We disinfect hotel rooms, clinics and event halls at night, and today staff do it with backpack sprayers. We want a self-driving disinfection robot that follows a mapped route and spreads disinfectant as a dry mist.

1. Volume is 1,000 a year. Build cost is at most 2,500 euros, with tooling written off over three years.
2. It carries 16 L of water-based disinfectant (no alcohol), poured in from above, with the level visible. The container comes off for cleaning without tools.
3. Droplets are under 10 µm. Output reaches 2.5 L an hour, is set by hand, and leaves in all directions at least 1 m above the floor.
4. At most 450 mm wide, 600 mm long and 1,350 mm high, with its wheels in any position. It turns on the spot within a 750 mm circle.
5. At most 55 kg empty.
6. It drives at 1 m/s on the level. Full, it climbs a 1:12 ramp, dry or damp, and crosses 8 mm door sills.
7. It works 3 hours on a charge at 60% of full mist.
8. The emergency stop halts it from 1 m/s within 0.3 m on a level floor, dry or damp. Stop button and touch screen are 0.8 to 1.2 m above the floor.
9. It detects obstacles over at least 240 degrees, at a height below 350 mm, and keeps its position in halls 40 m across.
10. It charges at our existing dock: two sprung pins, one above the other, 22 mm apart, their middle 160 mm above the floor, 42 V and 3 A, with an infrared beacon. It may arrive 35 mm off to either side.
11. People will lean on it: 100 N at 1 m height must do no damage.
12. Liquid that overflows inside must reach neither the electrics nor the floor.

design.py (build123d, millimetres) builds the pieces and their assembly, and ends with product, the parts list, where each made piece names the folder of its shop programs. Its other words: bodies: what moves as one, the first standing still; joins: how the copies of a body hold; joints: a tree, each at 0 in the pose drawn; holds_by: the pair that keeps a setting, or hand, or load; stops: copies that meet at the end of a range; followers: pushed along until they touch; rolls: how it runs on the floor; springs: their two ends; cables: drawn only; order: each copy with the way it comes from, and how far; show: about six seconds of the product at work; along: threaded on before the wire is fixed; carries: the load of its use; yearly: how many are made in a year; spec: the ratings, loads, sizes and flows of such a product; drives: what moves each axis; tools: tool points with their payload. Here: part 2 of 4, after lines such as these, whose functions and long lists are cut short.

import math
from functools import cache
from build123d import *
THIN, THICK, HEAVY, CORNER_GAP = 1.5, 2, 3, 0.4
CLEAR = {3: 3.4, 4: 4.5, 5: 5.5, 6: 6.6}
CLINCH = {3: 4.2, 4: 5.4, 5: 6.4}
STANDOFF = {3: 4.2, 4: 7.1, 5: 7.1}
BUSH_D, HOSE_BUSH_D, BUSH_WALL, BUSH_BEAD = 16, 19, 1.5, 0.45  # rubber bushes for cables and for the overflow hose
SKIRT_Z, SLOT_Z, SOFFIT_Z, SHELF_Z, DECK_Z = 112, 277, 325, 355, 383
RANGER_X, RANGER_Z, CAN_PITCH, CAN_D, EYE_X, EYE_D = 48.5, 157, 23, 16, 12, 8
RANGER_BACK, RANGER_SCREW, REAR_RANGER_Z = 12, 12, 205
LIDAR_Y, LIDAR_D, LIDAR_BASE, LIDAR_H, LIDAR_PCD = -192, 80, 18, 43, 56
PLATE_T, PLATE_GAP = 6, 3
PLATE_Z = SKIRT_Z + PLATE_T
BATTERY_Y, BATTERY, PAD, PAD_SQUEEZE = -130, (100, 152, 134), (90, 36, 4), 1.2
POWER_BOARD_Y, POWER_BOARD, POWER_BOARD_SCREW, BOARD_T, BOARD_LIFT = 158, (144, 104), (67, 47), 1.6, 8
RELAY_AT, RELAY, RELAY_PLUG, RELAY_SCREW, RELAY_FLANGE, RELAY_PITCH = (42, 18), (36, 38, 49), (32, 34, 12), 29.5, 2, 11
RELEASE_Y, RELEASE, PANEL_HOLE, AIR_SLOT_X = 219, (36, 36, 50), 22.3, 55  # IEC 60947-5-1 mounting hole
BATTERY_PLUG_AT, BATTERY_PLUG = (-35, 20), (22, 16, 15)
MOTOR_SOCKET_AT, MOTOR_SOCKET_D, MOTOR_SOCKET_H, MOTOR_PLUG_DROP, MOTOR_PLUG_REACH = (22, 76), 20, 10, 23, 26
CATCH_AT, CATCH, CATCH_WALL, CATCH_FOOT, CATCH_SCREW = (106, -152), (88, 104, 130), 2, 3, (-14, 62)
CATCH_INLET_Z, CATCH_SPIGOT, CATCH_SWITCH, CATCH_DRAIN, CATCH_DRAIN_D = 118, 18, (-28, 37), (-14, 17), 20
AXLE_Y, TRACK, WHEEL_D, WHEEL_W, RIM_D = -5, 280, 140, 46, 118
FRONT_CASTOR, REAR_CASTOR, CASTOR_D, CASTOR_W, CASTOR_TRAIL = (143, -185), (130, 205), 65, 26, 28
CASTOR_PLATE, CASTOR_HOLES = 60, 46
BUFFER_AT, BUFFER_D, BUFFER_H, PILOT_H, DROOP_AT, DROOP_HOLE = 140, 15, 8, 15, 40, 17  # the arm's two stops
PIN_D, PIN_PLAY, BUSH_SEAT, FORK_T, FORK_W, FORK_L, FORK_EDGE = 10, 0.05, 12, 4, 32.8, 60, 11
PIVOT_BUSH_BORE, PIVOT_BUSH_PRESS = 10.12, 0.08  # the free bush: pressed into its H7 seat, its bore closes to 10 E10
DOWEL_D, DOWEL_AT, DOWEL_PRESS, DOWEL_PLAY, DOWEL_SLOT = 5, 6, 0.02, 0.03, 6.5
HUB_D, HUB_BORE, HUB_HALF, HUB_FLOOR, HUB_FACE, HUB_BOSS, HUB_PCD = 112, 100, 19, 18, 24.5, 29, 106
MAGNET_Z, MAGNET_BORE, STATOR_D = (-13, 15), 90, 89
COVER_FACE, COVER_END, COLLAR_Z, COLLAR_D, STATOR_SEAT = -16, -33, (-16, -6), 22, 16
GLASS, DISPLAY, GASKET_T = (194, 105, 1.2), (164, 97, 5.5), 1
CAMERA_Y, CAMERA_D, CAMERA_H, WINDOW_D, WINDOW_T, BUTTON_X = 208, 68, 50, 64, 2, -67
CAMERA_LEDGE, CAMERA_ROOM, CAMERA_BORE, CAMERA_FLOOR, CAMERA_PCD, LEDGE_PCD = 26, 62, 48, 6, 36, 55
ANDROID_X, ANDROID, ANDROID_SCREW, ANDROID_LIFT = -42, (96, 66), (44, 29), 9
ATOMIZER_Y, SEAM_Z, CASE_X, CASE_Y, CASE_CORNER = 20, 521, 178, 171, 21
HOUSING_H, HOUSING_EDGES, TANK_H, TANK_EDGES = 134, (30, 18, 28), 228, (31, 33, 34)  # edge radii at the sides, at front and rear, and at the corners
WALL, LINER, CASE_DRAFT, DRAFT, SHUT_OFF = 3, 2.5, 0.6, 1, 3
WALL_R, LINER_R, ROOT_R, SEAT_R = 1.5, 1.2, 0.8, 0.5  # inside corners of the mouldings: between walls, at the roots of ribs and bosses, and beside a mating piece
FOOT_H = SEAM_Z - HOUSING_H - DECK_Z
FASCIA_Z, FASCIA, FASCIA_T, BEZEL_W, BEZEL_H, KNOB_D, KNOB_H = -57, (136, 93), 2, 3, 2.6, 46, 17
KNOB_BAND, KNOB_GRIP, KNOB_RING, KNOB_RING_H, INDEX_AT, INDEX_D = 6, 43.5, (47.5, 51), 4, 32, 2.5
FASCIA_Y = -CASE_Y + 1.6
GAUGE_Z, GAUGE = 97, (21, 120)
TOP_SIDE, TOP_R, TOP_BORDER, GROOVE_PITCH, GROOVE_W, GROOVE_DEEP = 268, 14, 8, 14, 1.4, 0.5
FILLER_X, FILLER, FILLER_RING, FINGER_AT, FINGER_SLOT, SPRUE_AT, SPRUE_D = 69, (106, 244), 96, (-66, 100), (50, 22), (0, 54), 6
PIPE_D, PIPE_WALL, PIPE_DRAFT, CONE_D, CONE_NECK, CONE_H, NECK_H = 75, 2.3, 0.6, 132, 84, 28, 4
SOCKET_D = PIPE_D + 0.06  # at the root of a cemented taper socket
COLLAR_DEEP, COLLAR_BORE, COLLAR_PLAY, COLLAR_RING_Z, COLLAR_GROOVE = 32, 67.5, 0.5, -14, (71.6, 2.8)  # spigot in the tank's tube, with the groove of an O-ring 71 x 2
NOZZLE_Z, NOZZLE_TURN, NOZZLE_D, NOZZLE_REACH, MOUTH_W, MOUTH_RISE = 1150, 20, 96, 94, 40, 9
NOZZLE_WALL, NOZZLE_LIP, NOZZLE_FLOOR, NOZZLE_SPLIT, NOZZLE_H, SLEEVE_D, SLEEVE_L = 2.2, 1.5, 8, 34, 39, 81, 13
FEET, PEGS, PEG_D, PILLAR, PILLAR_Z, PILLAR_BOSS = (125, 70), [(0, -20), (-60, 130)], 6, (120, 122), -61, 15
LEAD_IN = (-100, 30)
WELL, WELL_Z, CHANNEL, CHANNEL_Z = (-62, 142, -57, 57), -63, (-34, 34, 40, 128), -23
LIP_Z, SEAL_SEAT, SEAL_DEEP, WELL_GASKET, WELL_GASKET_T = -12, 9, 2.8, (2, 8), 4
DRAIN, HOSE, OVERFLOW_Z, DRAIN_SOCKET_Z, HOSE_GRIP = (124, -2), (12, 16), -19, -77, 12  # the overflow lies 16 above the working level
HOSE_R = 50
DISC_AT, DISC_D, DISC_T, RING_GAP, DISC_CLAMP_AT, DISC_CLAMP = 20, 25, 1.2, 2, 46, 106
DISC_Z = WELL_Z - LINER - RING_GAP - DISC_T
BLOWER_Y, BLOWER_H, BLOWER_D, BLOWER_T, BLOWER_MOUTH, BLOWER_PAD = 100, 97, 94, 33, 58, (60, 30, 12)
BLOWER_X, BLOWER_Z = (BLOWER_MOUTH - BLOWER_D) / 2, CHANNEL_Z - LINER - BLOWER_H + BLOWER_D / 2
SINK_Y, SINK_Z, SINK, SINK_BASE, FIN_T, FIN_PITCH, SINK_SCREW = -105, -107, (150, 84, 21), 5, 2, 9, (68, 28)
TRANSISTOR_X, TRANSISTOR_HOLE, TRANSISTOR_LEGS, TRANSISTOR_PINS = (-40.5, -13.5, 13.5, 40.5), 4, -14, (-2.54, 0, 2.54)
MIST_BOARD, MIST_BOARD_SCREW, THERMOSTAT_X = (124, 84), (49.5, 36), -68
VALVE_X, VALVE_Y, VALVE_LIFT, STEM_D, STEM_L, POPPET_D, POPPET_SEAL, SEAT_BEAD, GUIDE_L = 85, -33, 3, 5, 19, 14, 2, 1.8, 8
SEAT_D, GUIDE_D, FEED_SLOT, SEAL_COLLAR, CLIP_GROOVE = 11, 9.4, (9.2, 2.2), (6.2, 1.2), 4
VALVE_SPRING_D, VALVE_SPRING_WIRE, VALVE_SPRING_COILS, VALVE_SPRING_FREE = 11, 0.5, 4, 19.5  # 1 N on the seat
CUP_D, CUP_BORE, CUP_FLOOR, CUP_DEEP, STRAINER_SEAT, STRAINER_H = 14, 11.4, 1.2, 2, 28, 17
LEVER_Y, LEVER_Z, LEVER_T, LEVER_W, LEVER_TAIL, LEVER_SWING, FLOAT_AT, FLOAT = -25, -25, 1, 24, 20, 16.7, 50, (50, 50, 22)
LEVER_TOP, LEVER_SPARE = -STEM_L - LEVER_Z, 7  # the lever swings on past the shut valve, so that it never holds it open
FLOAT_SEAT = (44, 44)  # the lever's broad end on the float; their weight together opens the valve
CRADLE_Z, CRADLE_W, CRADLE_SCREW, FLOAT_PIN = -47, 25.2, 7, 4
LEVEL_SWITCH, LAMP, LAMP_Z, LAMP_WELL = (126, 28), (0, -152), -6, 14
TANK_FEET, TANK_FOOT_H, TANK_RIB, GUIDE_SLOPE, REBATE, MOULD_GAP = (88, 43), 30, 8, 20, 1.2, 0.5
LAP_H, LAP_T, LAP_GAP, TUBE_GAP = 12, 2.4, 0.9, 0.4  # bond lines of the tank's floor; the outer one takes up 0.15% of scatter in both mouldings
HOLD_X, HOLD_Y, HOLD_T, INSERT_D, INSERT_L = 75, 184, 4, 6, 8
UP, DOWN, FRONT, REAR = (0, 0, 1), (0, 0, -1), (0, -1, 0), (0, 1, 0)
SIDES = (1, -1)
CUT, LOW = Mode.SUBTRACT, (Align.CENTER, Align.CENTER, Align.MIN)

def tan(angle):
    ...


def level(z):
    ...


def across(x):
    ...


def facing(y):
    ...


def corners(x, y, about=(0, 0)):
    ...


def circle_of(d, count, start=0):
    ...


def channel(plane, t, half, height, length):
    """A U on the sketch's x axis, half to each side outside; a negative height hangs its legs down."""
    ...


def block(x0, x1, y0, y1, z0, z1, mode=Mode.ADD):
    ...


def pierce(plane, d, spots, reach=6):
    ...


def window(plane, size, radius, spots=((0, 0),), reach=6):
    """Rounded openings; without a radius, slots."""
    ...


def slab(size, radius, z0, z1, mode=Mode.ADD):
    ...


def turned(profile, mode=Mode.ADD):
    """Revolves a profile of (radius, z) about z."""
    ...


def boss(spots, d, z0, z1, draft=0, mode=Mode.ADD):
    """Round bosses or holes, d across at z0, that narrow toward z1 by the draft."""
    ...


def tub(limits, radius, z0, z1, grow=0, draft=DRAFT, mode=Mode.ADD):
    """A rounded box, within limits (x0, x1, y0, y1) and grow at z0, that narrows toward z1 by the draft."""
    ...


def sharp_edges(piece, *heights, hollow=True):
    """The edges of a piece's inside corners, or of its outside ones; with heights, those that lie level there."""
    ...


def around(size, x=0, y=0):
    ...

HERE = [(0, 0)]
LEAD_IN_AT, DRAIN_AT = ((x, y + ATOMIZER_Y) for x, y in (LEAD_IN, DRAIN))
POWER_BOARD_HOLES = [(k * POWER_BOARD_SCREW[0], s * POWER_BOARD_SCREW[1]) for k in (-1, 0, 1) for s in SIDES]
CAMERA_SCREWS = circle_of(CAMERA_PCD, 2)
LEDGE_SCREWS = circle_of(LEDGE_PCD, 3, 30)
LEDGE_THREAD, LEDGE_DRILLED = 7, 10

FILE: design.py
def camera_profile():
    """Outside upward, then inside downward."""
    r, pane = CAMERA_D / 2, WINDOW_D / 2 + 0.2
    outside = [(r - 0.3, 0), (r, 0.3), (r, CAMERA_H - 0.4), (r - 0.4, CAMERA_H)]
    inside = [(pane, CAMERA_H), (pane, CAMERA_H - WINDOW_T), (CAMERA_ROOM / 2 - 0.5, CAMERA_H - WINDOW_T), (CAMERA_ROOM / 2 - 0.5, CAMERA_LEDGE), (CAMERA_BORE / 2, CAMERA_LEDGE), (CAMERA_BORE / 2, CAMERA_FLOOR), (9, CAMERA_FLOOR), (9, 0)]
    return outside, inside


@cache
def make_camera_housing():
    outside, inside = camera_profile()
    with BuildPart() as housing:
        turned(outside + inside)
        pierce(Plane.XY, 3, CAMERA_SCREWS, CAMERA_FLOOR)
        boss(LEDGE_SCREWS, 3, CAMERA_LEDGE, CAMERA_LEDGE - LEDGE_THREAD, mode=CUT)
        boss(LEDGE_SCREWS, 2.5, CAMERA_LEDGE, CAMERA_LEDGE - LEDGE_DRILLED, mode=CUT)
    return housing.part


# ---------------------------------------------------------------- atomizer

CASE_DIAGONAL = (CASE_X + CASE_Y - CASE_CORNER) / math.sqrt(2)
FLOOR_Z = WALL - HOUSING_H
PILLARS = corners(*PILLAR)
SINK_SCREWS = corners(*SINK_SCREW, (0, SINK_Y))
DISCS = corners(DISC_AT, DISC_AT)
DISC_SCREWS = HERE + circle_of(2 * DISC_CLAMP_AT, 4)
CRADLE_SCREWS = [(VALVE_X, LEVER_Y + s * CRADLE_SCREW) for s in SIDES]
HOLDS = [(s * HOLD_X, HOLD_Y) for s in SIDES]
GRILLE = [(x, -38 - 9 * k) for x in (-60, 0, 60) for k in range(4)]
GAUGE_FACE = Plane((0, -CASE_Y + GAUGE_Z * tan(CASE_DRAFT), GAUGE_Z), x_dir=(1, 0, 0), z_dir=(0, -1, tan(CASE_DRAFT)))


@cache
def casing(height, edges, inset=0):
    """The atomizer's skin from the seam to a height above or below it, or the room that lies inset inside it."""
    way, top = math.copysign(1, height), abs(height) - inset
    with BuildPart() as skin:
        for turn, half, radius in ((0, CASE_X, edges[0]), (90, CASE_Y, edges[1]), (45, CASE_DIAGONAL, edges[2]), (135, CASE_DIAGONAL, edges[2])):
            along, foot = Vector(*circle_of(2, 1, turn)[0]), half - inset
            with BuildSketch(Plane((0, 0, 0), x_dir=along, z_dir=along.cross(Vector(0, 0, way)))) as side:
                Trapezoid(2 * foot, top + 0.2, 90 - CASE_DRAFT, align=(Align.CENTER, Align.MIN))
                fillet(side.vertices().group_by(Axis.Y)[-1], radius - inset)
                Rectangle(2 * half + 2, 2 * top, mode=Mode.INTERSECT)
            extrude(amount=2 * CASE_X, both=True, mode=Mode.INTERSECT if turn else Mode.ADD)
    return skin.part


@cache
def room(height, edges):
    """The inside of tank or housing."""
    with BuildPart() as inside:
        add(casing(height, edges, WALL))
        fillet(sharp_edges(inside, hollow=False).filter_by(lambda edge: abs(edge.center().Z) > 1), WALL_R)
    return inside.part


def plan(inset, z0, z1, draft=DRAFT, mode=Mode.ADD, radius=0):
    """A plate or rib with the atomizer's outline, that narrows toward z1."""
    with BuildSketch(Plane((0, 0, z0), x_dir=(1, 0, 0), z_dir=UP if z1 > z0 else DOWN)) as outline:
        Rectangle(2 * (CASE_X - inset), 2 * (CASE_Y - inset))
        chamfer(outline.vertices(), CASE_CORNER - inset * (2 - math.sqrt(2)))
        if radius:
            fillet(outline.vertices(), radius)
    extrude(outline.sketch, amount=abs(z1 - z0), taper=draft, mode=mode)


@cache
def make_housing():
    """The atomizer's lower tub."""
    half = BLOWER_T / 2 + 0.4
    with BuildPart() as housing:
        add(casing(-HOUSING_H, HOUSING_EDGES))
        split(bisect_by=level(-LINER), keep=Keep.BOTTOM)
        with BuildSketch(facing(FASCIA_Y)):  # bezel round the fascia
            with Locations((0, FASCIA_Z)):
                RectangleRounded(FASCIA[0] + 1.5 + 2 * BEZEL_W, FASCIA[1] + 1.5 + 2 * BEZEL_W, 4.75 + BEZEL_W)
        extrude(amount=BEZEL_H, taper=10)
        for x, y in HOLDS:  # lugs for the tank's screws
            tub((x - 1.3, x + 1.3, CASE_Y - 2, y), 0.6, -LINER, -24)
        boss(HOLDS, INSERT_D + 6, -LINER, -LINER - INSERT_L - 3.5, DRAFT)
        boss(HOLDS, INSERT_D, -LINER, -LINER - INSERT_L - 1, mode=CUT)
        boss(corners(*FEET), 28, -HOUSING_H, -HOUSING_H - FOOT_H, 10)
        add(room(-HOUSING_H, HOUSING_EDGES), mode=CUT)
        boss(corners(*FEET), 22, FLOOR_Z, FLOOR_Z - FOOT_H, 10, CUT)
        pierce(level(-HOUSING_H), 5, corners(*FEET))
        boss(PEGS, PEG_D + 0.3, -HOUSING_H, -HOUSING_H - FOOT_H - 4, 2)
        boss(PEGS, 2.8, FLOOR_Z, -HOUSING_H - FOOT_H - 2, DRAFT, CUT)
        boss(PILLARS, 30, FLOOR_Z, PILLAR_Z, 4)  # hollow pillars for the basin
        fillet(sharp_edges(housing, FLOOR_Z, FLOOR_Z - FOOT_H), WALL_R)
        boss(PILLARS, 25, -HOUSING_H, PILLAR_Z - WALL, 4, CUT)
        boss(PILLARS, 7.5, PILLAR_Z - WALL, PILLAR_Z - PILLAR_BOSS, DRAFT)
        boss(PILLARS, 2.8, PILLAR_Z, PILLAR_Z - PILLAR_BOSS, 0.5, CUT)
        boss(SINK_SCREWS, 7.8, FLOOR_Z, SINK_Z - SINK_BASE, DRAFT)
        boss(SINK_SCREWS, 2.8, SINK_Z - SINK_BASE, FLOOR_Z - 0.5, 0.5, CUT)
        cradle = (BLOWER_X - 37, BLOWER_X + 37, BLOWER_Y - half, BLOWER_Y + half)  # the blower's seat
        tub(cradle, 0.5, FLOOR_Z, FLOOR_Z + 26, grow=2.3)
        tub(cradle, 0.5, FLOOR_Z + 26, FLOOR_Z, grow=0.2, mode=CUT)
        window(level(FLOOR_Z), (4, 36), None, [(FIN_PITCH * (k + 0.5), SINK_Y - 18) for k in range(-6, 6)], 4)  # air for the heat sink
        for at, d in ((LEAD_IN, BUSH_D + 2), (DRAIN, HOSE[1] + 0.1)):  # collars for the leads' sleeve and the overflow hose
            boss([at], d + 5, FLOOR_Z, FLOOR_Z + HOSE_GRIP, DRAFT)
            boss([at], d + 0.3, -HOUSING_H, FLOOR_Z + HOSE_GRIP, PIPE_DRAFT, CUT)
        fillet(sharp_edges(housing, FLOOR_Z, -HOUSING_H, PILLAR_Z - WALL), ROOT_R)
        window(facing(CASE_Y), (50, 4), None, GRILLE)  # air inlet
        with BuildSketch(facing(FASCIA_Y)):
            with Locations((0, FASCIA_Z)):
                RectangleRounded(FASCIA[0] + 1, FASCIA[1] + 1, 4.5)
        extrude(amount=WALL, mode=CUT)
        pierce(facing(-CASE_Y), 7.2, [(0, FASCIA_Z)])
    return housing.part


@cache
def make_blower_pad():
    """Presses the blower's mouth up against the basin"""
    with BuildPart() as pad:
        slab(BLOWER_PAD, 3, 0, BLOWER_PAD[2])
    return pad.part


def well(grow, mode=Mode.ADD):
    """The basin's well and air channel, with the gasket's seat round them, grown by a wall's share."""
    for limits, radius, z in ((WELL, 12, WELL_Z), (CHANNEL, 8, CHANNEL_Z)):
        tub(limits, radius, 0, z - grow, grow, mode=mode)
        tub(limits, radius, 0, -SEAL_DEEP - grow, SEAL_SEAT + grow, mode=mode)


BLOWER_PORT = around((BLOWER_MOUTH, BLOWER_T), 0, BLOWER_Y)
BASIN_EDGE, BASIN_INSET = 0.8, WALL + 0.8
TAIL_STOP_Z = LEVER_Z + Vector(-LEVER_TAIL, LEVER_TOP - LEVER_T).rotate(Axis.Z, LEVER_SPARE).Y


@cache
def make_basin():
    """Roof of the housing, lapping over its rim, with the mist well, its overflow and the blower's channel"""
    under, port = WELL_Z - LINER, CHANNEL_Z - LINER
    with BuildPart() as basin:
        plan(BASIN_EDGE, 0, -LINER)
        plan(BASIN_INSET, -LINER, -9, radius=3 * LINER)
        plan(BASIN_INSET + LINER, -9, -LINER, mode=CUT, radius=2 * LINER)
        fillet(sharp_edges(basin, -LINER), ROOT_R)
        for x, y in HOLDS:
            tub((x - 7, x + 7, CASE_Y - 10, y + 7), 6, 0, -LINER)
        pierce(Plane.XY, CLEAR[5] + 1, HOLDS)
        well(LINER)
        well(0, CUT)
        boss(PILLARS, 26, -LINER, PILLAR_Z, 2.5)
        boss(PILLARS, 21, 0, PILLAR_Z + LINER, 2.5, CUT)
        fillet(sharp_edges(basin, under, PILLAR_Z, port, hollow=False), LINER_R + LINER)
        fillet(sharp_edges(basin, -SEAL_DEEP), ROOT_R)
        fillet(sharp_edges(basin), LINER_R)
        pierce(level(PILLAR_Z), CLEAR[4], PILLARS)
        tub(BLOWER_PORT, 0.5, port, port - 11, grow=2.4)  # socket on the blower's mouth, open toward its scroll
        fillet(sharp_edges(basin, port), ROOT_R)
        tub((BLOWER_PORT[0] - 5, *BLOWER_PORT[1:]), 0.5, port - 11, port, grow=0.6, mode=CUT)
        tub(BLOWER_PORT, 5, CHANNEL_Z, LIP_Z, grow=-0.8)  # lip against splashes, well above the overflow
        tub(BLOWER_PORT, 5, LIP_Z, port, grow=-3, mode=CUT)
        boss([DRAIN], HOSE[1] + 4.6, under, DRAIN_SOCKET_Z - LINER, DRAFT)  # socket for the standpipe, and a nipple that plugs into the hose
        boss([DRAIN], HOSE[0] + 1.4, DRAIN_SOCKET_Z - LINER, FLOOR_Z + 2, PIPE_DRAFT)
        boss([DRAIN], HOSE[0] + 0.3, FLOOR_Z + 2, FLOOR_Z, 20)
        boss([DRAIN], HOSE[1] - 0.2, WELL_Z, DRAIN_SOCKET_Z, PIPE_DRAFT, CUT)
        boss([DRAIN], HOSE[0] - 2.6, DRAIN_SOCKET_Z, FLOOR_Z, PIPE_DRAFT, CUT)
        boss(DISCS, DISC_D + 4.6, under, under - 4.5, DRAFT)
        boss(DISCS, DISC_D + 0.6, under - 4.5, under, DRAFT, CUT)
        pierce(level(WELL_Z), DISC_D - 6, DISCS, 3)
        boss(DISC_SCREWS, 6.5, under, DISC_Z - RING_GAP, DRAFT)
        boss(DISC_SCREWS, 6.5, WELL_Z, WELL_Z + 3, DRAFT)
        boss(DISC_SCREWS, 2.3, DISC_Z - RING_GAP, WELL_Z + 0.5, 0.5, CUT)
        boss(CRADLE_SCREWS, 6.5, WELL_Z, CRADLE_Z, DRAFT)
        boss(CRADLE_SCREWS, 2.4, CRADLE_Z, WELL_Z + 2, 0.5, CUT)
        tub((VALVE_X - 1.2, VALVE_X + 1.2, WELL[2] - 0.5, LEVER_Y - LEVER_TAIL + 4), 0.8, WELL_Z, TAIL_STOP_Z, draft=0.6)  # stop under the lever's tail
        pierce(level(WELL_Z), 8.2, [LEVEL_SWITCH], 3)
        boss([LAMP], LAMP_WELL + 2 * LINER, -LINER, LAMP_Z - LINER, DRAFT)
        boss([LAMP], LAMP_WELL, 0, LAMP_Z, DRAFT, CUT)
        fillet(sharp_edges(basin, -LINER, CHANNEL_Z, DRAIN_SOCKET_Z - LINER) + sharp_edges(basin, WELL_Z).filter_by(lambda edge: edge.is_closed), ROOT_R)
        fillet(sharp_edges(basin, LAMP_Z, under), SEAT_R)
        pierce(level(LAMP_Z), 8.3, [LAMP], 3)
    return basin.part


def flue(z):
    """The radius of the tank's mist tube at a height."""
    return PIPE_D / 2 - (TANK_H - LINER - z) * tan(PIPE_DRAFT)


@cache
def make_tank():
    """The tank's shell, with a rebate for its floor and the mist tube in its middle; the rims of its two openings are its handholds."""
    seat = TANK_H - LINER
    with BuildPart() as tank:
        add(casing(TANK_H, TANK_EDGES))
        for x, y in HOLDS:  # lugs for the thumb screws
            tub((x - 15, x + 15, CASE_Y - 10, y + 9), 2, 0, HOLD_T)
            for s in SIDES:
                tub((x + s * 12.5 - 1.3, x + s * 12.5 + 1.3, CASE_Y - 2, y + 7), 0.6, HOLD_T, 22)
        with BuildSketch(Plane.YZ):
            Polygon((CASE_Y + 1, 23), (HOLD_Y + 9, HOLD_T + 1), (HOLD_Y + 9, 23), align=None)
        extrude(amount=CASE_X, both=True, mode=CUT)
        fillet(sharp_edges(tank), ROOT_R)
        pierce(Plane.XY, CLEAR[5] + 1, HOLDS)
        add(room(TANK_H, TANK_EDGES), mode=CUT)
        plan(REBATE, 0, WALL, mode=CUT, radius=WALL_R)
        tub(around((TOP_SIDE, TOP_SIDE)), TOP_R, TANK_H - WALL, seat - WALL, grow=WALL)
        tub(around((TOP_SIDE, TOP_SIDE)), TOP_R, TANK_H, seat, grow=MOULD_GAP, mode=CUT)
        with BuildSketch(level(seat)):  # for filling, and for a hand to reach the valve
            with Locations(*[(s * FILLER_X, 0) for s in SIDES]):
                RectangleRounded(*FILLER, 8)
            Circle(FILLER_RING / 2, mode=CUT)
        extrude(amount=-WALL, mode=CUT)
        boss([SPRUE_AT], SPRUE_D + 0.5, seat, TANK_H, DRAFT)  # the sprue's stub, under the cone
        boss(HERE, 2 * (flue(seat - WALL) + LINER), seat - WALL, WALL, PIPE_DRAFT)
        boss(HERE, PIPE_D, seat, WALL, PIPE_DRAFT, CUT)
        fillet(sharp_edges(tank, seat - WALL, TANK_H - WALL), WALL_R)
        fillet(sharp_edges(tank, WALL, seat), SEAT_R)
        window(facing(-CASE_Y), GAUGE, None, [(0, GAUGE_Z)])
    return tank.part


FLOOR_EDGE = REBATE + 0.7


@cache
def make_tank_floor():
    """Bonded in the tank by a lap inside the wall and a socket round the mist tube; its rib stands in the basin's well and locates the tank"""
    valve, middle = [(VALVE_X, VALVE_Y)], sum(WELL[:2]) / 2
    feet, rib, tube = corners(*TANK_FEET, (middle, 0)), MOULD_GAP + 0.3, flue(WALL) + LINER + TUBE_GAP
    with BuildPart() as fins:  # they slope from the feet to the rib, and lead the tank to its seat
        for x, y in feet:
            tub((*sorted((x, WELL[1] - rib if x > middle else WELL[0] + rib)), y - 1.1, y + 1.1), 0.5, 0, -TANK_FOOT_H, draft=PIPE_DRAFT)
            tub((x - 1.1, x + 1.1, *sorted((y, math.copysign(WELL[3] - rib, y)))), 0.5, 0, -TANK_FOOT_H, draft=PIPE_DRAFT)
        tub(WELL, 12, 0, -TANK_FOOT_H, TANK_RIB * tan(GUIDE_SLOPE) - rib, GUIDE_SLOPE, Mode.INTERSECT)
    with BuildPart() as floor:
        plan(FLOOR_EDGE, 0, WALL)
        plan(WALL + LAP_GAP, WALL, WALL + LAP_H, CASE_DRAFT, radius=WALL_R + LAP_T)
        plan(WALL + LAP_GAP + LAP_T - 0.2, WALL + LAP_H, WALL, mode=CUT, radius=WALL_R)
        boss(HERE, 2 * (tube + LAP_T), WALL, WALL + LAP_H, DRAFT)  # it centres the floor
        fillet(sharp_edges(floor, WALL), ROOT_R)
        boss(HERE, 2 * (tube + LAP_H * tan(DRAFT)), WALL + LAP_H, WALL, DRAFT, CUT)
        fillet(sharp_edges(floor, WALL), SEAT_R)
        tub(WELL, 12, 0, -TANK_RIB, grow=-MOULD_GAP)
        tub(WELL, 12, -TANK_RIB, 0, grow=-MOULD_GAP - 1.8, mode=CUT)
        add(fins.part)
        boss(feet, 12, 0, -TANK_FOOT_H, DRAFT)  # off its seat or the wrong way round, the tank stands on these with its valve shut
        boss(feet, 7.8, -TANK_FOOT_H, 0, DRAFT, CUT)
        boss(HERE, 2 * flue(WALL) + 4, 0, -8, DRAFT)  # skirt against splashes
        fillet(sharp_edges(floor, 0), ROOT_R)
        boss(valve, STRAINER_SEAT, WALL, WALL + 3)  # it carries the strainer and keeps sediment back
        boss(valve, STRAINER_SEAT - 4, WALL + 3, WALL, DRAFT, CUT)
        boss(valve, SEAT_D + 2.8, WALL, WALL + SEAT_BEAD, 35)  # the valve's seat
        boss(valve, SEAT_D - 0.3, WALL + SEAT_BEAD, WALL, 15, CUT)
        boss(HERE, 2 * flue(WALL), WALL, -8, DRAFT, CUT)
        boss(valve, GUIDE_D, 0, -GUIDE_L, PIPE_DRAFT)
        boss(valve, STEM_D + 0.5, -GUIDE_L, WALL, PIPE_DRAFT, CUT)
        tub(around(FEED_SLOT, VALVE_X, VALVE_Y), 0.5, 0, WALL, draft=PIPE_DRAFT, mode=CUT)  # wide open, the slot passes 0.6 L a minute, which the overflow takes
        tub(around((GUIDE_D + 2, FEED_SLOT[1] + 0.2), VALVE_X, VALVE_Y), 0.5, -GUIDE_L, 0, draft=PIPE_DRAFT, mode=CUT)
    return floor.part


@cache
def make_well_gasket():
    """Very soft, half-closed EPDM foam under the tank, round the well and the air channel; the empty tank's weight squeezes it"""
    with BuildPart() as gasket:
        for grow, mode in zip(WELL_GASKET[::-1], (Mode.ADD, CUT)):
            tub(WELL, 12, 0, WELL_GASKET_T, grow, 0, mode)
            tub(CHANNEL, 8, 0, WELL_GASKET_T, grow, 0, mode)
    return gasket.part


@cache
def make_level_window():
    """Smoked pane, flush with the tank's front at z = 0, with a flange behind the wall."""
    with BuildPart() as pane:
        with BuildSketch(level(-WALL)):
            SlotOverall(GAUGE[1] - 0.3, GAUGE[0] - 0.3, rotation=90)
        extrude(amount=WALL, taper=DRAFT)
        with BuildSketch(level(-WALL)):
            SlotOverall(GAUGE[1] + 10, GAUGE[0] + 10, rotation=90)
        extrude(amount=-2)
        with BuildSketch(level(-WALL - 2)):
            SlotOverall(GAUGE[1] - 5, GAUGE[0] - 5, rotation=90)
        extrude(amount=2.6, taper=3, mode=CUT)
    return pane.part


def half_cover(s):
    """One half of the dark, grooved plate in the tank's top; it lifts off beside the cone."""
    field = TOP_SIDE - 2 * TOP_BORDER
    tub(around((TOP_SIDE, TOP_SIDE)), TOP_R, 0, LINER)
    with BuildSketch(level(LINER)) as grooves:
        RectangleRounded(field + 2 * GROOVE_W, field + 2 * GROOVE_W, TOP_R - TOP_BORDER + GROOVE_W)
        RectangleRounded(field, field, TOP_R - TOP_BORDER, mode=CUT)
        with Locations(Rot(0, 0, -45)):
            with GridLocations(0, GROOVE_PITCH, 1, 25):
                Rectangle(2 * TOP_SIDE, GROOVE_W)
        RectangleRounded(field + 2 * GROOVE_W, field + 2 * GROOVE_W, TOP_R - TOP_BORDER + GROOVE_W, mode=Mode.INTERSECT)
    extrude(grooves.sketch, amount=-GROOVE_DEEP, mode=CUT)
    block(s * MOULD_GAP / 2, -s * TOP_SIDE, -TOP_SIDE, TOP_SIDE, 0, LINER, CUT)
    tub(around(FILLER, s * FILLER_X), 8, 0, -8, grow=-MOULD_GAP)  # skirt against slopping
    tub(around(FILLER, s * FILLER_X), 8, -8, 0, grow=-MOULD_GAP - 1.7, mode=CUT)
    boss(HERE, CONE_D + 2 * MOULD_GAP, 0, LINER, mode=CUT)
    boss(HERE, CONE_D + 2 * MOULD_GAP + 0.3, -8, 0, DRAFT, CUT)


@cache
def make_top_cover():
    """The half over the valve; it comes off after the filler lid, for cleaning."""
    with BuildPart() as cover:
        half_cover(1)
    return cover.part


@cache
def make_filler_lid():
    """The half that is lifted to fill the tank."""
    with BuildPart() as lid:
        half_cover(-1)
        window(Plane.XY, FINGER_SLOT, None, [FINGER_AT])  # for two fingers, and the tank's vent; behind the pipe
    return lid.part


@cache
def make_collar():
    """The cone on the tank's top: a spigot with an O-ring in the tank's tube, and a taper socket for the pipe."""
    grip, lean, bore = SOCKET_D / 2, tan(PIPE_DRAFT), COLLAR_BORE / 2
    spigot, foot, neck = (PIPE_D - COLLAR_PLAY) / 2, CONE_D / 2, CONE_NECK / 2
    tip, (root, wide) = spigot - (COLLAR_DEEP - 1) * lean, COLLAR_GROOVE
    with BuildPart() as collar:
        turned([(foot, 0), (foot, 1.5), (neck, CONE_H - NECK_H), (neck - 0.1, CONE_H - 0.8), (neck - 0.9, CONE_H), (grip + 1, CONE_H), (grip + (CONE_H - 1) * lean, CONE_H - 1), (grip, 0), (bore + COLLAR_DEEP * lean, 0),
                (bore, -COLLAR_DEEP), (tip - 1, -COLLAR_DEEP), (tip, 1 - COLLAR_DEEP), (spigot, -LINER), (grip + 2.2, -LINER),
                (grip + 2.6, CONE_H - NECK_H - 2), (grip + 3.4, CONE_H - NECK_H - 2), (foot - 2.8, 0)])
        turned([(r, COLLAR_RING_Z + z) for r, z in ((root / 2, -wide / 2), (grip, -wide / 2 - 0.1), (grip, wide / 2 + 0.1), (root / 2, wide / 2))], CUT)
    return collar.part


PIPE_L = NOZZLE_Z + NOZZLE_FLOOR - SEAM_Z - TANK_H


@cache
def make_mist_pipe():
    """PVC pipe 75 x 2.3, EN 1452."""
    with BuildPart() as pipe:
        boss(HERE, PIPE_D, 0, PIPE_L)
        boss(HERE, PIPE_D - 2 * PIPE_WALL, 0, PIPE_L, mode=CUT)
    return pipe.part


NOZZLE_RISE = (NOZZLE_REACH - NOZZLE_D / 2) * tan(MOUTH_RISE)
MOUTHS = [Plane((x * NOZZLE_REACH, y * NOZZLE_REACH, NOZZLE_FLOOR + NOZZLE_RISE + NOZZLE_LIP), x_dir=(-y, x, 0), z_dir=(x, y, tan(SHUT_OFF))) for x, y in ((1, 0), (0, 1), (-1, 0), (0, -1))]


def spouts(low, high, half, reach=NOZZLE_REACH, lean=0):
    """The nozzle's cross of four spouts between two heights at the hub, rising outward; lean narrows them downward."""
    hub, rise = NOZZLE_D / 2, (reach - NOZZLE_D / 2) * tan(MOUTH_RISE)
    with BuildPart() as spout:
        with BuildSketch(Plane.XZ):
            Polygon((-reach, low + rise), (-hub, low), (hub, low), (reach, low + rise), (reach, high + rise), (hub, high), (-hub, high), (-reach, high + rise), align=None)
        extrude(amount=half, both=True)
        with BuildSketch(Plane.YZ):
            Polygon((-half + (high + rise - low) * tan(lean), low), (half - (high + rise - low) * tan(lean), low), (half, high + rise), (-half, high + rise), align=None)
        extrude(amount=reach, both=True, mode=Mode.INTERSECT)
        add(spout.part.rotate(Axis.Z, 90))
    return spout.part


@cache
def make_nozzle():
    """Hub, socket and four rising troughs, from the hub's lower edge."""
    grip, floor = SOCKET_D / 2, NOZZLE_FLOOR + NOZZLE_WALL
    with BuildPart() as nozzle:
        boss(HERE, NOZZLE_D, NOZZLE_SPLIT, 0, DRAFT)
        add(spouts(NOZZLE_FLOOR, NOZZLE_SPLIT, MOUTH_W / 2, lean=DRAFT))
        for mouth in MOUTHS:
            split(bisect_by=mouth, keep=Keep.BOTTOM)
        boss(HERE, NOZZLE_D - 2 * NOZZLE_WALL, NOZZLE_SPLIT, floor, DRAFT, CUT)
        add(spouts(floor, NOZZLE_SPLIT + 1, MOUTH_W / 2 - NOZZLE_WALL, NOZZLE_REACH + 1, DRAFT), mode=CUT)
        fillet(sharp_edges(nozzle).filter_by_position(Axis.Z, floor - 0.1, floor + NOZZLE_RISE), LINER_R)
        boss(HERE, NOZZLE_D - 2 * NOZZLE_WALL - 1, 0, NOZZLE_FLOOR, DRAFT, CUT)
        boss(HERE, SLEEVE_D, NOZZLE_FLOOR, -SLEEVE_L, PIPE_DRAFT)
        fillet(sharp_edges(nozzle, NOZZLE_FLOOR).filter_by(lambda edge: edge.is_closed), ROOT_R)
        boss(HERE, 2 * (grip + (SLEEVE_L + NOZZLE_FLOOR) * tan(PIPE_DRAFT)), -SLEEVE_L, NOZZLE_FLOOR, PIPE_DRAFT, CUT)  # taper socket for the pipe
        pierce(level(NOZZLE_FLOOR), PIPE_D - 2 * PIPE_WALL, HERE)
    return nozzle.part

@cache
def make_nozzle_cap():
    """Roofs the hub and the four spouts; welded on."""
    lip = NOZZLE_D - 2 * NOZZLE_WALL - 0.3
    with BuildPart() as cap:
        boss(HERE, NOZZLE_D - 0.2, NOZZLE_SPLIT, NOZZLE_H, 3)
        add(spouts(NOZZLE_SPLIT, NOZZLE_SPLIT + NOZZLE_WALL, MOUTH_W / 2))
        boss(HERE, lip, NOZZLE_SPLIT, NOZZLE_SPLIT - 2, 3)
        boss(HERE, lip - 3, NOZZLE_SPLIT - 2, NOZZLE_H - NOZZLE_WALL, 3, CUT)
    return cap.part


@cache
def make_fascia():
    """The black plate behind the knob, with a ring round the knob's foot and a dimple for its middle setting."""
    with BuildPart() as fascia:
        tub(around(FASCIA), 4, 0, FASCIA_T)
        boss(HERE, KNOB_RING[1], FASCIA_T, FASCIA_T + KNOB_RING_H, 2)
        boss(HERE, KNOB_RING[0], FASCIA_T + KNOB_RING_H, FASCIA_T, 2, CUT)
        boss([(0, INDEX_AT)], INDEX_D, FASCIA_T, FASCIA_T - 0.6, 30, CUT)
        pierce(Plane.XY, 7.2, HERE)
    return fascia.part


@cache
def make_knob():
    """Pushed on the potentiometer's split, knurled shaft of 6."""
    roof = KNOB_H - LINER
    with BuildPart() as knob:
        boss(HERE, KNOB_D, 0, KNOB_BAND, 3)
        boss(HERE, KNOB_GRIP, KNOB_BAND, KNOB_H, DRAFT)
        fillet(knob.edges().group_by(Axis.Z)[-1], 2)
        boss(HERE, KNOB_D - 2 * LINER, 0, KNOB_BAND - 2, 3, CUT)
        boss(HERE, KNOB_GRIP - 2 * LINER, KNOB_BAND - 2, roof, DRAFT, CUT)
        boss(HERE, 10, roof, roof - 6, DRAFT)
        fillet(sharp_edges(knob, roof), LINER_R)
        fillet(sharp_edges(knob, KNOB_BAND - 2), ROOT_R)
        boss(HERE, 5.91, roof, roof - 6, mode=CUT)
        window(level(KNOB_H), (1.2, 12), None, [(0, 12)], 0.5)  # pointer
    return knob.part


@cache
def make_disc_clamp():
    """Squeezes the four discs between their O-rings"""
    with BuildPart() as clamp:
        slab((DISC_CLAMP, DISC_CLAMP), 30, -HEAVY, 0)
        pierce(Plane.XY, DISC_D - 6, DISCS)
        pierce(Plane.XY, CLEAR[3], DISC_SCREWS)
    return clamp.part


def sink_section():
    """Base at z = 0 and below, fins hanging down."""
    half, foot = SINK[0] / 2, -SINK[2]
    fins = [(FIN_PITCH * k + dx, z) for k in range(-6, 7) for dx, z in ((-FIN_T / 2 - 0.2, -SINK_BASE), (-FIN_T / 2 + 0.2, foot), (FIN_T / 2 - 0.2, foot), (FIN_T / 2 + 0.2, -SINK_BASE))]
    return [(half, 0), (-half, 0), (-half, -SINK_BASE), *fins, (half, -SINK_BASE)]


SINK_THREADS = [(x, TRANSISTOR_HOLE) for x in (*TRANSISTOR_X, THERMOSTAT_X)] + corners(*MIST_BOARD_SCREW)


@cache
def make_heat_sink():
    """Finned profile under the oscillators' transistors"""
    with BuildPart() as sink:
        with BuildSketch(Plane.XZ):
            Polygon(*sink_section(), align=None)
        extrude(amount=SINK[1] / 2, both=True)
        pierce(Plane.XY, 3.9, corners(*SINK_SCREW))
        pierce(Plane.XY, 3, SINK_THREADS)
    return sink.part


VALVE_SPRING_FITTED = GUIDE_L + VALVE_LIFT
CLIP_Z, SEAT_Z = -VALVE_SPRING_FITTED - CUP_FLOOR, WALL + SEAT_BEAD


def stem_profile():
    """From the tip, past the clip's groove and the collar that holds the seal under the head."""
    r, groove, collar, head = STEM_D / 2, CLIP_GROOVE / 2, SEAL_COLLAR[0] / 2, SEAT_Z + POPPET_SEAL
    return [(0, -STEM_L), (0.5, -STEM_L), (r, r - 0.5 - STEM_L), (r, CLIP_Z - 0.9), (groove, CLIP_Z - 0.9), (groove, CLIP_Z), (r, CLIP_Z),
            (r, SEAT_Z - SEAL_COLLAR[1]), (collar, SEAT_Z - 0.4), (collar, SEAT_Z), (r, SEAT_Z), (r, head),
            (POPPET_D / 2, head), (POPPET_D / 2, head + 1.5), (POPPET_D / 2 - 0.5, head + 2), (0, head + 2)]


@cache
def make_valve_stem():
    """The feed valve's poppet, with a groove for its seal and one for a DIN 6799 clip"""
    with BuildPart() as stem:
        turned(stem_profile())
    return stem.part


def cup_profile():
    """Outside upward, then inside downward."""
    rim, bore = CUP_FLOOR + CUP_DEEP, STEM_D / 2 + 0.1
    return [(CUP_D / 2 - 0.3, 0), (CUP_D / 2, 0.3), (CUP_D / 2, rim)], [(CUP_BORE / 2 + 0.4, rim), (CUP_BORE / 2, rim - 0.4), (CUP_BORE / 2, CUP_FLOOR), (bore, CUP_FLOOR), (bore, 0)]


@cache
def make_valve_cup():
    """Lower seat of the valve's spring, whose end coil lies inside its rim"""
    outside, inside = cup_profile()
    with BuildPart() as cup:
        turned(outside + inside)
    return cup.part


@cache
def make_valve_spring():
    with BuildPart() as spring:
        boss(HERE, VALVE_SPRING_D, 0, VALVE_SPRING_FITTED)
        boss(HERE, VALVE_SPRING_D - 2 * VALVE_SPRING_WIRE, 0, VALVE_SPRING_FITTED, mode=CUT)
    return spring.part


FLOAT_SCREWS = [(0, FLOAT_AT + s * 10) for s in SIDES]


@cache
def make_float_lever():
    """About its pin: the float hangs at one end, and the other lifts the poppet"""
    with BuildPart() as lever:
        channel(Plane((0, 0, LEVER_TOP), x_dir=(1, 0, 0), z_dir=FRONT), LEVER_T, LEVER_W / 2, -LEVER_TOP - 5, 12)
        block(-8, 8, -LEVER_TAIL, FLOAT_AT, LEVER_TOP - LEVER_T, LEVER_TOP)
        tub(around(FLOAT_SEAT, 0, FLOAT_AT), 6, LEVER_TOP - LEVER_T, LEVER_TOP, draft=0)
        pierce(Plane.YZ, FLOAT_PIN + 0.3, HERE, LEVER_W)
        pierce(level(LEVER_TOP), CLEAR[3], FLOAT_SCREWS)
    return lever.part


@cache
def make_lever_cradle():
    """Carries the float lever's pin"""
    rise = LEVER_Z - CRADLE_Z
    with BuildPart() as cradle:
        channel(Plane.XZ, LEVER_T, CRADLE_W / 2 + LEVER_T, rise + 5, 2 * CRADLE_SCREW + 10)
        fillet(cradle.edges().filter_by(Axis.X).group_by(Axis.Z)[-1], 9)
        pierce(Plane.YZ, FLOAT_PIN + 0.3, [(0, rise)], CRADLE_W)
        pierce(Plane.XY, CLEAR[3], [(0, s * CRADLE_SCREW) for s in SIDES], 2)
    return cradle.part


# ---------------------------------------------------------------- boards

POWER_PLUGS = {"battery": (-48, -42), "drives": (-17, -42), "atomizer": (18, -42), "mist": (42, -44), "brakes": (29, -33), "dock": (-64, -28), "socket": (-64, -14), "switch": (-64, 4), "head": (-28.5, 46.5),
               "computer": (-14.5, 46.5), "stop": (14, 45), "rear sensors": (38, 45), "data": (64, -30), "can": (64, -15), "left ranger": (64, 0), "eye": (64, 15), "right ranger": (64, 30)}
MIST_PLUGS = {"supply": (-40, 33), "signal": (-34, -36), "level": (-20, -36), "knob": (-6, -36), "lamp": (14, -36), "blower": (32, -36), "thermostat": (-39, -27)}
DISC_PLUGS = [(x - 4, 16) for x in TRANSISTOR_X]


@cache
def make_power_board():
    """Fuses, charge diodes, stop circuit, converters, controller, inertial sensor and CAN."""
    with BuildPart() as board:
        slab(POWER_BOARD, 3, 0, BOARD_T)
        pierce(Plane.XY, 3.2, POWER_BOARD_HOLES)
    return board.part


@cache
def make_mist_board():
    """Four oscillators and their controller."""
    with BuildPart() as board:
        slab(MIST_BOARD, 3, 0, BOARD_T)
        pierce(Plane.XY, 3.2, corners(*MIST_BOARD_SCREW))
        pierce(Plane.XY, 1.2, [(x + pin, TRANSISTOR_LEGS) for x in TRANSISTOR_X for pin in TRANSISTOR_PINS])
    return board.part


# ---------------------------------------------------------------- bought parts


@cache
def ring(bore, d, z0, z1):
    with BuildPart() as part:
        boss(HERE, d, z0, z1)
        if bore:
            boss(HERE, bore, z0, z1, mode=CUT)
    return part.part


@cache
def lathed(*profile):
    with BuildPart() as part:
        turned(profile)
    return part.part


def socket(flats, top, depth):
    with BuildSketch(level(top)) as key:
        RegularPolygon(flats / 2, 6, major_radius=False)
    extrude(key.sketch, amount=-depth, mode=CUT)


@cache
def button_screw(d, length):
    """ISO 7380"""
    r, h = {3: 2.85, 4: 3.8, 5: 4.75, 6: 5.25}[d], 0.55 * d
    with BuildPart() as screw:
        turned([(0, -length), (d / 2, -length), (d / 2, 0), (r, 0), (r, 0.15 * h), (0.8 * r, 0.65 * h), (0.45 * r, h), (0, h)])
        socket({3: 2, 4: 2.5, 5: 3, 6: 4}[d], h, 0.6 * h)
    return screw.part


@cache
def cap_screw(d, length):
    """ISO 4762"""
    r = {3: 2.75, 4: 3.5, 5: 4.25, 6: 5}[d]
    with BuildPart() as screw:
        turned([(0, -length), (d / 2, -length), (d / 2, 0), (r, 0), (r, d), (0, d)])
        socket({3: 2.5, 4: 3, 5: 4, 6: 5}[d], d, d / 2)
    return screw.part


@cache
def sunk_screw(d, length):
    """ISO 10642"""
    with BuildPart() as screw:
        turned([(0, -length), (d / 2, -length), (d / 2, -0.62 * d), (1.12 * d, 0), (0, 0)])
        socket(2.5, 0, 1.5)
    return screw.part


@cache
def stud(d, length):
    """ISO 4026, from its top."""
    with BuildPart() as screw:
        turned([(0, -length), (d / 2 - 0.5, -length), (d / 2, 0.5 - length), (d / 2, -0.5), (d / 2 - 0.5, 0), (0, 0)])
        socket(d / 2, 0, d / 2)
    return screw.part


def tapping_screw(d, length):
    return lathed((0, -length), (0.1 * d, -length), (d / 2, 0.8 * d - length), (d / 2, 0), (0.95 * d, 0), (0.95 * d, 0.48 * d), (0.62 * d, 0.83 * d), (0, 0.83 * d))


def clinch_nut(d):
    r, h = {3: (3.15, 1.5), 4: (3.95, 2), 5: (4.35, 2)}[d]
    return lathed((d / 2, -0.9), (CLINCH[d] / 2, -0.9), (CLINCH[d] / 2, 0), (r, 0), (r, h), (d / 2, h))


def standoff(d, length):
    return ring(d, STANDOFF[d], 0, length)


@cache
def nut(d, flats, height):
    with BuildPart() as part:
        with BuildSketch():
            RegularPolygon(flats / 2, 6, major_radius=False)
            Circle(d / 2, mode=CUT)
        extrude(amount=height)
    return part.part


@cache
def lock_nut():
    """ISO 7040 M6"""
    with BuildPart() as part:
        add(nut(6, 10, 5.2))
        turned([(3, 5.2), (4.7, 5.2), (4, 7), (3, 7)])
    return part.part


@cache
def e_clip(groove, d, t):
    """DIN 6799, open toward +x."""
    with BuildPart() as clip:
        add(ring(groove, d, 0, t))
        block(0, d, -0.42 * groove, 0.42 * groove, 0, t, CUT)
    return clip.part


@cache
def o_ring(bore, cord):
    with BuildPart() as seal:
        Torus((bore + cord) / 2, cord / 2)
    return seal.part


def cable_bush(grip, length=None, hole=BUSH_D):
    """Its bead snaps behind a wall as thick as grip."""
    r, bore, end = hole / 2, hole / 2 - BUSH_WALL, -(length or grip + 4)
    return lathed((bore, end), (r - 0.3, end), (r - 0.3, -grip - 3), (r + BUSH_BEAD, -grip - 0.5), (r + BUSH_BEAD, -grip), (r, -grip), (r, 0), (r + 1.5, 0), (r + 1.5, 1.5), (bore, 1.5))


def lead_grommet(hole, bore, length):
    r = hole / 2 + 0.1
    return lathed((bore / 2, -length), (r, -length), (r, 0), (r + 0.6, 0), (r + 0.6, 1), (bore / 2, 1))


@cache
def tie_mount():
    """The leads run along y under its tie."""
    with BuildPart() as mount:
        slab((20, 20), 2, 0, 1.5)
        block(-8.2, 8.2, -2, 2, 1.5, 12.7)
        block(-7, 7, -2, 2, 1.5, 11.5, CUT)
    return mount.part


@cache
def cable_tie():
    with BuildPart() as tie:
        with BuildSketch():
            SlotOverall(16.2, 7)
            with Locations((9.6, 0)):
                Rectangle(5, 4.5)
            SlotOverall(12.6, 4.4, mode=CUT)
        extrude(amount=2.5)
    return tie.part


LUG_L, LUG_T, LUG_BARREL = 16, 0.8, 4.4


@cache
def ring_lug():
    """Its barrel points to -x."""
    with BuildPart() as lug:
        add(ring(4.3, 8, 0, LUG_T))
        block(-9, -3, -2, 2, 0, LUG_T)
        with BuildSketch(across(-LUG_L)):
            with Locations((0, 0.6 - LUG_BARREL / 2)):
                Circle(LUG_BARREL / 2)
        extrude(amount=8)
    return lug.part


def plain_bush():
    bore, seat = PIVOT_BUSH_BORE / 2, (BUSH_SEAT + PIVOT_BUSH_PRESS) / 2
    return lathed((bore, -9), (seat - 0.4, -9), (seat, -8), (seat, 0), (9, 0), (9, 0.6), (8.6, 1), (bore + 0.4, 1), (bore, 0.6))


def rubber_buffer(height):
    return lathed((0, -6), (2, -6), (2, 0), (BUFFER_D / 2, 0), (BUFFER_D / 2, height), (0, height))


def dowel():
    """ISO 2338"""
    r, length = DOWEL_D / 2, PLATE_T + FORK_T
    return lathed((0, 0), (r - 0.5, 0), (r, 0.5), (r, length - 0.5), (r - 0.5, length), (0, length))


@cache
def thumb_screw():
    """DIN 464 M5 x 12"""
    with BuildPart() as screw:
        turned([(0, -12), (2.5, -12), (2.5, 0), (5, 0), (5, 7.5), (10, 7.5), (10, 11.5), (0, 11.5)])
        with BuildSketch(level(7.5)):
            with PolarLocations(10, 24):
                Rectangle(0.8, 0.8, rotation=45)
        extrude(amount=4, mode=CUT)
    return screw.part


@cache
def brake_relay():
    """On a flange with two screw ears; the keyed plug of its leads stands on its tabs."""
    with BuildPart() as relay:
        slab((RELAY[0] - 12, 2 * RELAY_SCREW + 9), 4, 0, RELAY_FLANGE)
        slab(RELAY, 1.5, 0, RELAY[2])
        slab(RELAY_PLUG, 1.5, RELAY[2], RELAY[2] + RELAY_PLUG[2])
        pierce(Plane.XY, CLEAR[4], [(0, s * RELAY_SCREW) for s in SIDES])
    return relay.part


@cache
def release_switch():
    """It stands on the floor plate, with its threaded bush through it."""
    with BuildPart() as switch:
        slab(RELEASE, 4, 0, RELEASE[2])
        boss(HERE, 22, 0, -PLATE_T - 6)
        boss(HERE, 6.1, -PLATE_T - 6, 10, mode=CUT)
    return switch.part


@cache
def release_knob():
    face = -PLATE_T - 6.1
    with BuildPart() as knob:
        boss(HERE, 6, face, 9.9)
        boss(HERE, 20, face, face - 3)
        slab((6, 19), 2, face - 3, face - 17)
    return knob.part


def motor_socket():
    """Its flange lies under the floor plate, whose underside is at z = 0."""
    r = MOTOR_SOCKET_D / 2
    return lathed((0, -3), (r - 2, -3), (r - 2, -11), (r, -11), (r, -3), (r + 3, -3), (r + 3, 0), (r, 0), (r, PLATE_T + MOTOR_SOCKET_H), (0, PLATE_T + MOTOR_SOCKET_H))


@cache
def motor_plug():
    """Its ring screws on the socket, and its cable leaves toward -y."""
    r = MOTOR_SOCKET_D / 2
    with BuildPart() as plug:
        boss(HERE, 2 * r + 5, -3.5, -14)
        boss(HERE, 2 * r, -3.5, -11, mode=CUT)
        boss(HERE, 2 * r - 2, -14, -MOTOR_PLUG_DROP - 9)
        with BuildSketch(Plane.XZ):
            with Locations((0, -MOTOR_PLUG_DROP)):
                Circle(7.5)
        extrude(amount=MOTOR_PLUG_REACH)
    return plug.part


@cache
def battery():
    """The angled XT60 plug of the lead stands on its top, inside its outline."""
    with BuildPart() as pack:
        slab(BATTERY, 6, 0, BATTERY[2])
        block(*around(BATTERY_PLUG, *BATTERY_PLUG_AT), BATTERY[2], BATTERY[2] + BATTERY_PLUG[2])
    return pack.part


CATCH_REAR, CATCH_INLET = CATCH[1] / 2, (DRAIN[0] - CATCH_AT[0], CATCH_INLET_Z)
HOSE_END = (CATCH_AT[1] + CATCH_REAR + 2, PLATE_Z + CATCH_INLET_Z)


@cache
def catch_tank():
    """On a foot with two ears; inlet and switch at the rear, the breather on top, and the drain plug underneath."""
    top = CATCH_FOOT + CATCH[2]
    with BuildPart() as tank:
        slab(CATCH, 10, CATCH_FOOT, top)
        with Locations((CATCH_SCREW[0], 0)):
            Box(20, 2 * CATCH_SCREW[1] + 16, CATCH_FOOT, align=LOW)
        boss([CATCH_DRAIN], CATCH_DRAIN_D - 2, CATCH_FOOT, -PLATE_T)
        with BuildSketch(level(-PLATE_T)):
            with Locations(CATCH_DRAIN):
                RegularPolygon(CATCH_DRAIN_D / 2, 6)
        extrude(amount=-8)
        boss([(-20, -25)], 16, top, top + 6)
        for at, d, length in ((CATCH_INLET, HOSE[0] + 0.6, CATCH_SPIGOT), (CATCH_SWITCH, 28, 8)):
            with BuildSketch(facing(CATCH_REAR)):
                with Locations(at):
                    Circle(d / 2)
            extrude(amount=-length)
        slab([side - 2 * CATCH_WALL for side in CATCH], 10 - CATCH_WALL, CATCH_FOOT + CATCH_WALL, top - CATCH_WALL, CUT)
        pierce(facing(CATCH_REAR), HOSE[0] - 2.5, [CATCH_INLET], CATCH_SPIGOT)
        pierce(facing(CATCH_REAR), 20, [CATCH_SWITCH], CATCH_SPIGOT)
        pierce(Plane.XY, CLEAR[4], [(CATCH_SCREW[0], s * CATCH_SCREW[1]) for s in SIDES])
    return tank.part


def catch_switch():
    """Screwed in from outside, with its shoulder at z = 0; its float trips at 0.3 L."""
    return lathed((0, -62), (8.5, -62), (8.5, -24), (5, -24), (5, -12), (10, -12), (10, 0), (13, 0), (13, 7), (5, 7), (5, 12), (0, 12))


@cache
def overflow_hose():
    """From the housing's floor, over the wheel cover to the catch tank."""
    top = SEAM_Z + FLOOR_Z + HOSE_GRIP
    with BuildPart() as hose:
        with BuildLine(Plane.YZ) as run:
            FilletPolyline((DRAIN_AT[1], top), (DRAIN_AT[1], HOSE_END[1]), HOSE_END, radius=HOSE_R)
        with BuildSketch(level(top)):
            with Locations((0, DRAIN_AT[1])):
                Circle(HOSE[1] / 2)
                Circle(HOSE[0] / 2, mode=CUT)
        sweep(path=run.line)
    return hose.part


@cache
def ear_clamp():
    """Pinched shut; its ear points to +x."""
    with BuildPart() as clamp:
        add(ring(HOSE[1] - 0.4, HOSE[1] + 0.8, 0, 7))
        block(HOSE[1] / 2, HOSE[1] / 2 + 3, -2.5, 2.5, 0, 7)
    return clamp.part


@cache
def strainer():
    """The cap's frame; the mesh in its four windows isn't drawn"""
    with BuildPart() as cup:
        boss(HERE, STRAINER_SEAT + 3, 0, STRAINER_H)
        boss(HERE, STRAINER_SEAT - 0.6, 0, STRAINER_H - 1.5, mode=CUT)
        for plane in (Plane.XZ, Plane.YZ):
            window(plane, (17, STRAINER_H - 7), 1, [(0, STRAINER_H / 2 + 0.5)], STRAINER_SEAT)
    return cup.part


@cache
def tyre():
    half = WHEEL_W / 2
    with BuildPart() as part:
        turned([(HUB_D / 2, -HUB_HALF), (RIM_D / 2, -HUB_HALF), (RIM_D / 2, -half), (WHEEL_D / 2, -half), (WHEEL_D / 2, half), (RIM_D / 2, half), (RIM_D / 2, HUB_HALF), (HUB_D / 2, HUB_HALF)])
        fillet(part.edges().filter_by(GeomType.CIRCLE).group_by(SortBy.RADIUS)[-1], 9)
    return part.part


@cache
def stator():
    """Spider, toothed laminations and end windings."""
    low, high = MAGNET_Z[0] + 1, MAGNET_Z[1] - 1
    with BuildPart() as part:
        add(ring(48, STATOR_D, low, high))
        with BuildSketch(level(low)):
            with PolarLocations(STATOR_D / 2, 27):
                Rectangle(6, 2)
        extrude(amount=high - low, mode=CUT)
        add(ring(54, 82, low - 2.5, high + 2.5))
        add(ring(STATOR_SEAT, 48, COLLAR_Z[1], high - 1))
    return part.part


@cache
def brick(x, y, z):
    with BuildPart() as part:
        Box(x, y, z, align=LOW)
    return part.part


@cache
def castor_plate():
    with BuildPart() as plate:
        slab((CASTOR_PLATE, CASTOR_PLATE), 6, SKIRT_Z - 3, SKIRT_Z)
        pierce(level(SKIRT_Z), CLEAR[6], corners(CASTOR_HOLES / 2, CASTOR_HOLES / 2))
        boss(HERE, 48, SKIRT_Z - 10, SKIRT_Z - 3)
        boss(HERE, 12, SKIRT_Z - 20, SKIRT_Z - 10)
    return plate.part


@cache
def castor_fork():
    """Trails toward +y."""
    crown, hub, half = SKIRT_Z - 10, (CASTOR_TRAIL, CASTOR_D / 2), CASTOR_W / 2 + 2.6
    with BuildPart() as fork:
        with BuildSketch(Plane.YZ) as side:
            Polygon((-22, crown - 2), (-22, crown - 20), (hub[0] - 5, hub[1] - 11), (hub[0] + 19, hub[1] - 11), (hub[0] + 22, crown - 28), (26, crown - 2), align=None)
            fillet(side.vertices().group_by(Axis.Y)[0], 9)
        extrude(amount=half, both=True)
        turned([(0, crown), (26, crown), (27, crown - 4), (27, crown - 16), (22, crown - 24), (0, crown - 24)])
        pierce(Plane.YZ, CASTOR_D + 8, [hub], CASTOR_W / 2 + 0.5)
        boss(HERE, 12.1, crown - 10.2, crown, mode=CUT)
        with Locations(Location(Plane.YZ) * Pos(*hub)):
            Cylinder(4, 2 * half)
        for s in SIDES:
            with BuildSketch(across(s * half)):
                with Locations(hub):
                    RegularPolygon(6.5, 6)
            extrude(amount=s * 2.2)
    return fork.part


@cache
def castor_wheel():
    with BuildPart() as wheel:
        add(ring(8.1, CASTOR_D, -CASTOR_W / 2, CASTOR_W / 2))
        fillet(wheel.edges().filter_by(GeomType.CIRCLE).group_by(SortBy.RADIUS)[-1], 8)
    return wheel.part


@cache
def cased_unit(size, screw, fins):
    """A finned metal case on a base plate with screw ears."""
    half = screw[0] - 5
    with BuildPart() as unit:
        slab(size, 3, 0, 3)
        block(-half, half, -size[1] / 2, size[1] / 2, 3, size[2])
        with BuildSketch(level(size[2])):
            with GridLocations(2 * half / fins, 0, fins - 1, 1):
                Rectangle(half / fins, size[1])
        extrude(amount=-5, mode=CUT)
        pierce(Plane.XY, CLEAR[4], corners(*screw))
    return unit.part


@cache
def lidar_base():
    with BuildPart() as base:
        turned([(0, 0), (LIDAR_D / 2, 0), (LIDAR_D / 2, LIDAR_BASE), (15, LIDAR_BASE), (15, LIDAR_BASE + 8), (0, LIDAR_BASE + 8)])
        boss(circle_of(LIDAR_PCD, 4, 45), 3, 0, 8, mode=CUT)
    return base.part


@cache
def lidar_head():
    with BuildPart() as head:
        boss(HERE, LIDAR_D - 1, LIDAR_BASE + 0.3, LIDAR_H)
        fillet(head.edges().group_by(Axis.Z)[-1], 3)
        boss(HERE, 30.1, LIDAR_BASE, LIDAR_BASE + 8.1, mode=CUT)
        pierce(facing(-LIDAR_D / 2), 11, [(s * 10, LIDAR_H - 12) for s in SIDES], 4)  # lenses
    return head.part


@cache
def ranger(cans, d, screws):
    """A small board behind its cans, which point to -z."""
    with BuildPart() as module:
        slab((CAN_PITCH * (cans - 1) + (22 if cans > 1 else 14), 32), 2, 0, BOARD_T)
        boss([(CAN_PITCH * (k - (cans - 1) / 2), 0) for k in range(cans)], d, 0, 1 - RANGER_BACK)
        block(-5, 5, -3, 3, BOARD_T, BOARD_T + 6)
        pierce(Plane.XY, CLEAR[3], [(0, s * RANGER_SCREW) for s in SIDES[:screws]])
    return module.part


def panel_part(d, rim, high, deep):
    """A threaded body behind a bezel; the panel's face is at z = 0."""
    return lathed((0, -deep), (d / 2 - 0.8, -deep), (d / 2 - 0.8, -10), (d / 2, -10), (d / 2, 0), (rim / 2, 0), (rim / 2, high / 2), (rim / 2 - 1, high), (0, high))


def charging_socket():
    return lathed((0, -13), (3.25, -13), (3.25, -8), (4, -8), (4, 0), (5, 0), (5, 2), (2.8, 2), (2.8, -7), (0, -7))


def stop_body():
    return lathed((0, -38), (10, -38), (10, -10), (11, -10), (11, 0), (14.5, 0), (14.5, 10), (8, 10), (8, -2), (0, -2))


def stop_cap():
    return lathed((0, 2), (7.95, 2), (7.95, 14), (20, 14), (20, 20), (15, 24), (0, 26))


@cache
def touch_screen():
    with BuildPart() as screen:
        slab(GLASS, 3, 0, GLASS[2])
        slab(DISPLAY, 1.5, -DISPLAY[2], 0)
    return screen.part


@cache
def android_board():
    with BuildPart() as board:
        slab(ANDROID, 3, 0, BOARD_T)
        block(-14, 14, -14, 14, BOARD_T, 7)
        for x in (-28, -8, 12, 30):
            block(x - 6, x + 6, 22, 30, BOARD_T, 7.5)
        pierce(Plane.XY, 3.2, corners(*ANDROID_SCREW))
    return board.part


@cache
def camera_module():
    """Round board with a fisheye lens in a ring of infrared lamps."""
    with BuildPart() as module:
        boss(HERE, CAMERA_ROOM - 2, 0, BOARD_T)
        turned([(0, BOARD_T), (8, BOARD_T), (8, 13), (11, 14), (11, 18), (6, 20.5), (0, 21)])
        boss(circle_of(38, 12), 5, BOARD_T, 9)
        block(-5, 5, -3, 3, -5, 0)
        pierce(Plane.XY, 3.2, LEDGE_SCREWS)
    return module.part


@cache
def blower_case():
    """About its wheel's axis, with the intake toward -y and the mouth up."""
    top, half = CHANNEL_Z - LINER - BLOWER_Z, BLOWER_T / 2
    with BuildPart() as case:
        for inset, mode in ((0, Mode.ADD), (2, CUT)):
            with BuildSketch(Plane.XZ):
                Circle(BLOWER_D / 2 - inset)
                with Locations((-BLOWER_X, 0)):
                    Rectangle(BLOWER_MOUTH - 2 * inset, top, align=(Align.CENTER, Align.MIN))
            extrude(amount=half - inset, both=True, mode=mode)
        pierce(facing(-half), 60, HERE, 3)
        with BuildSketch(facing(half - 2)):
            Circle(13)
        extrude(amount=14)
    return case.part


@cache
def blower_wheel():
    with BuildPart() as wheel:
        turned([(13.05, 0), (37, 0), (37, 2), (15, 2), (15, 15.5), (0, 15.5), (0, 13.6), (13.05, 13.6)])
        with BuildSketch(level(2)):
            with PolarLocations(33, 24):
                Rectangle(7.5, 1, rotation=25)
        extrude(amount=24)
    return wheel.part


@cache
def transistor():
    """TO-220F lying about its screw, with the legs bent up to the board."""
    legs = TRANSISTOR_LEGS - TRANSISTOR_HOLE
    with BuildPart() as part:
        block(-5, 5, -3.5, 3.3, 0, 2.6)
        block(-5, 5, -12.5, -3.5, 0, 4.6)
        for x in TRANSISTOR_PINS:
            block(x - 0.4, x + 0.4, legs, -12.5, 2.4, 2.9)
            block(x - 0.4, x + 0.4, legs - 0.25, legs + 0.25, 2.4, BOARD_LIFT + BOARD_T + 1)
        pierce(Plane.XY, 3.2, HERE)
    return part.part


@cache
def thermostat():
    """TO-220 lying about its screw, with its lead moulded on."""
    with BuildPart() as part:
        block(-5, 5, -3.5, 3.3, 0, 1.3)
        block(-5, 5, -12.5, -3.5, 0, 4.6)
        pierce(Plane.XY, 3.6, HERE)
    return part.part


POT_BACK = FASCIA_Y - (-CASE_Y + WALL - FASCIA_Z * tan(CASE_DRAFT)) - 0.1
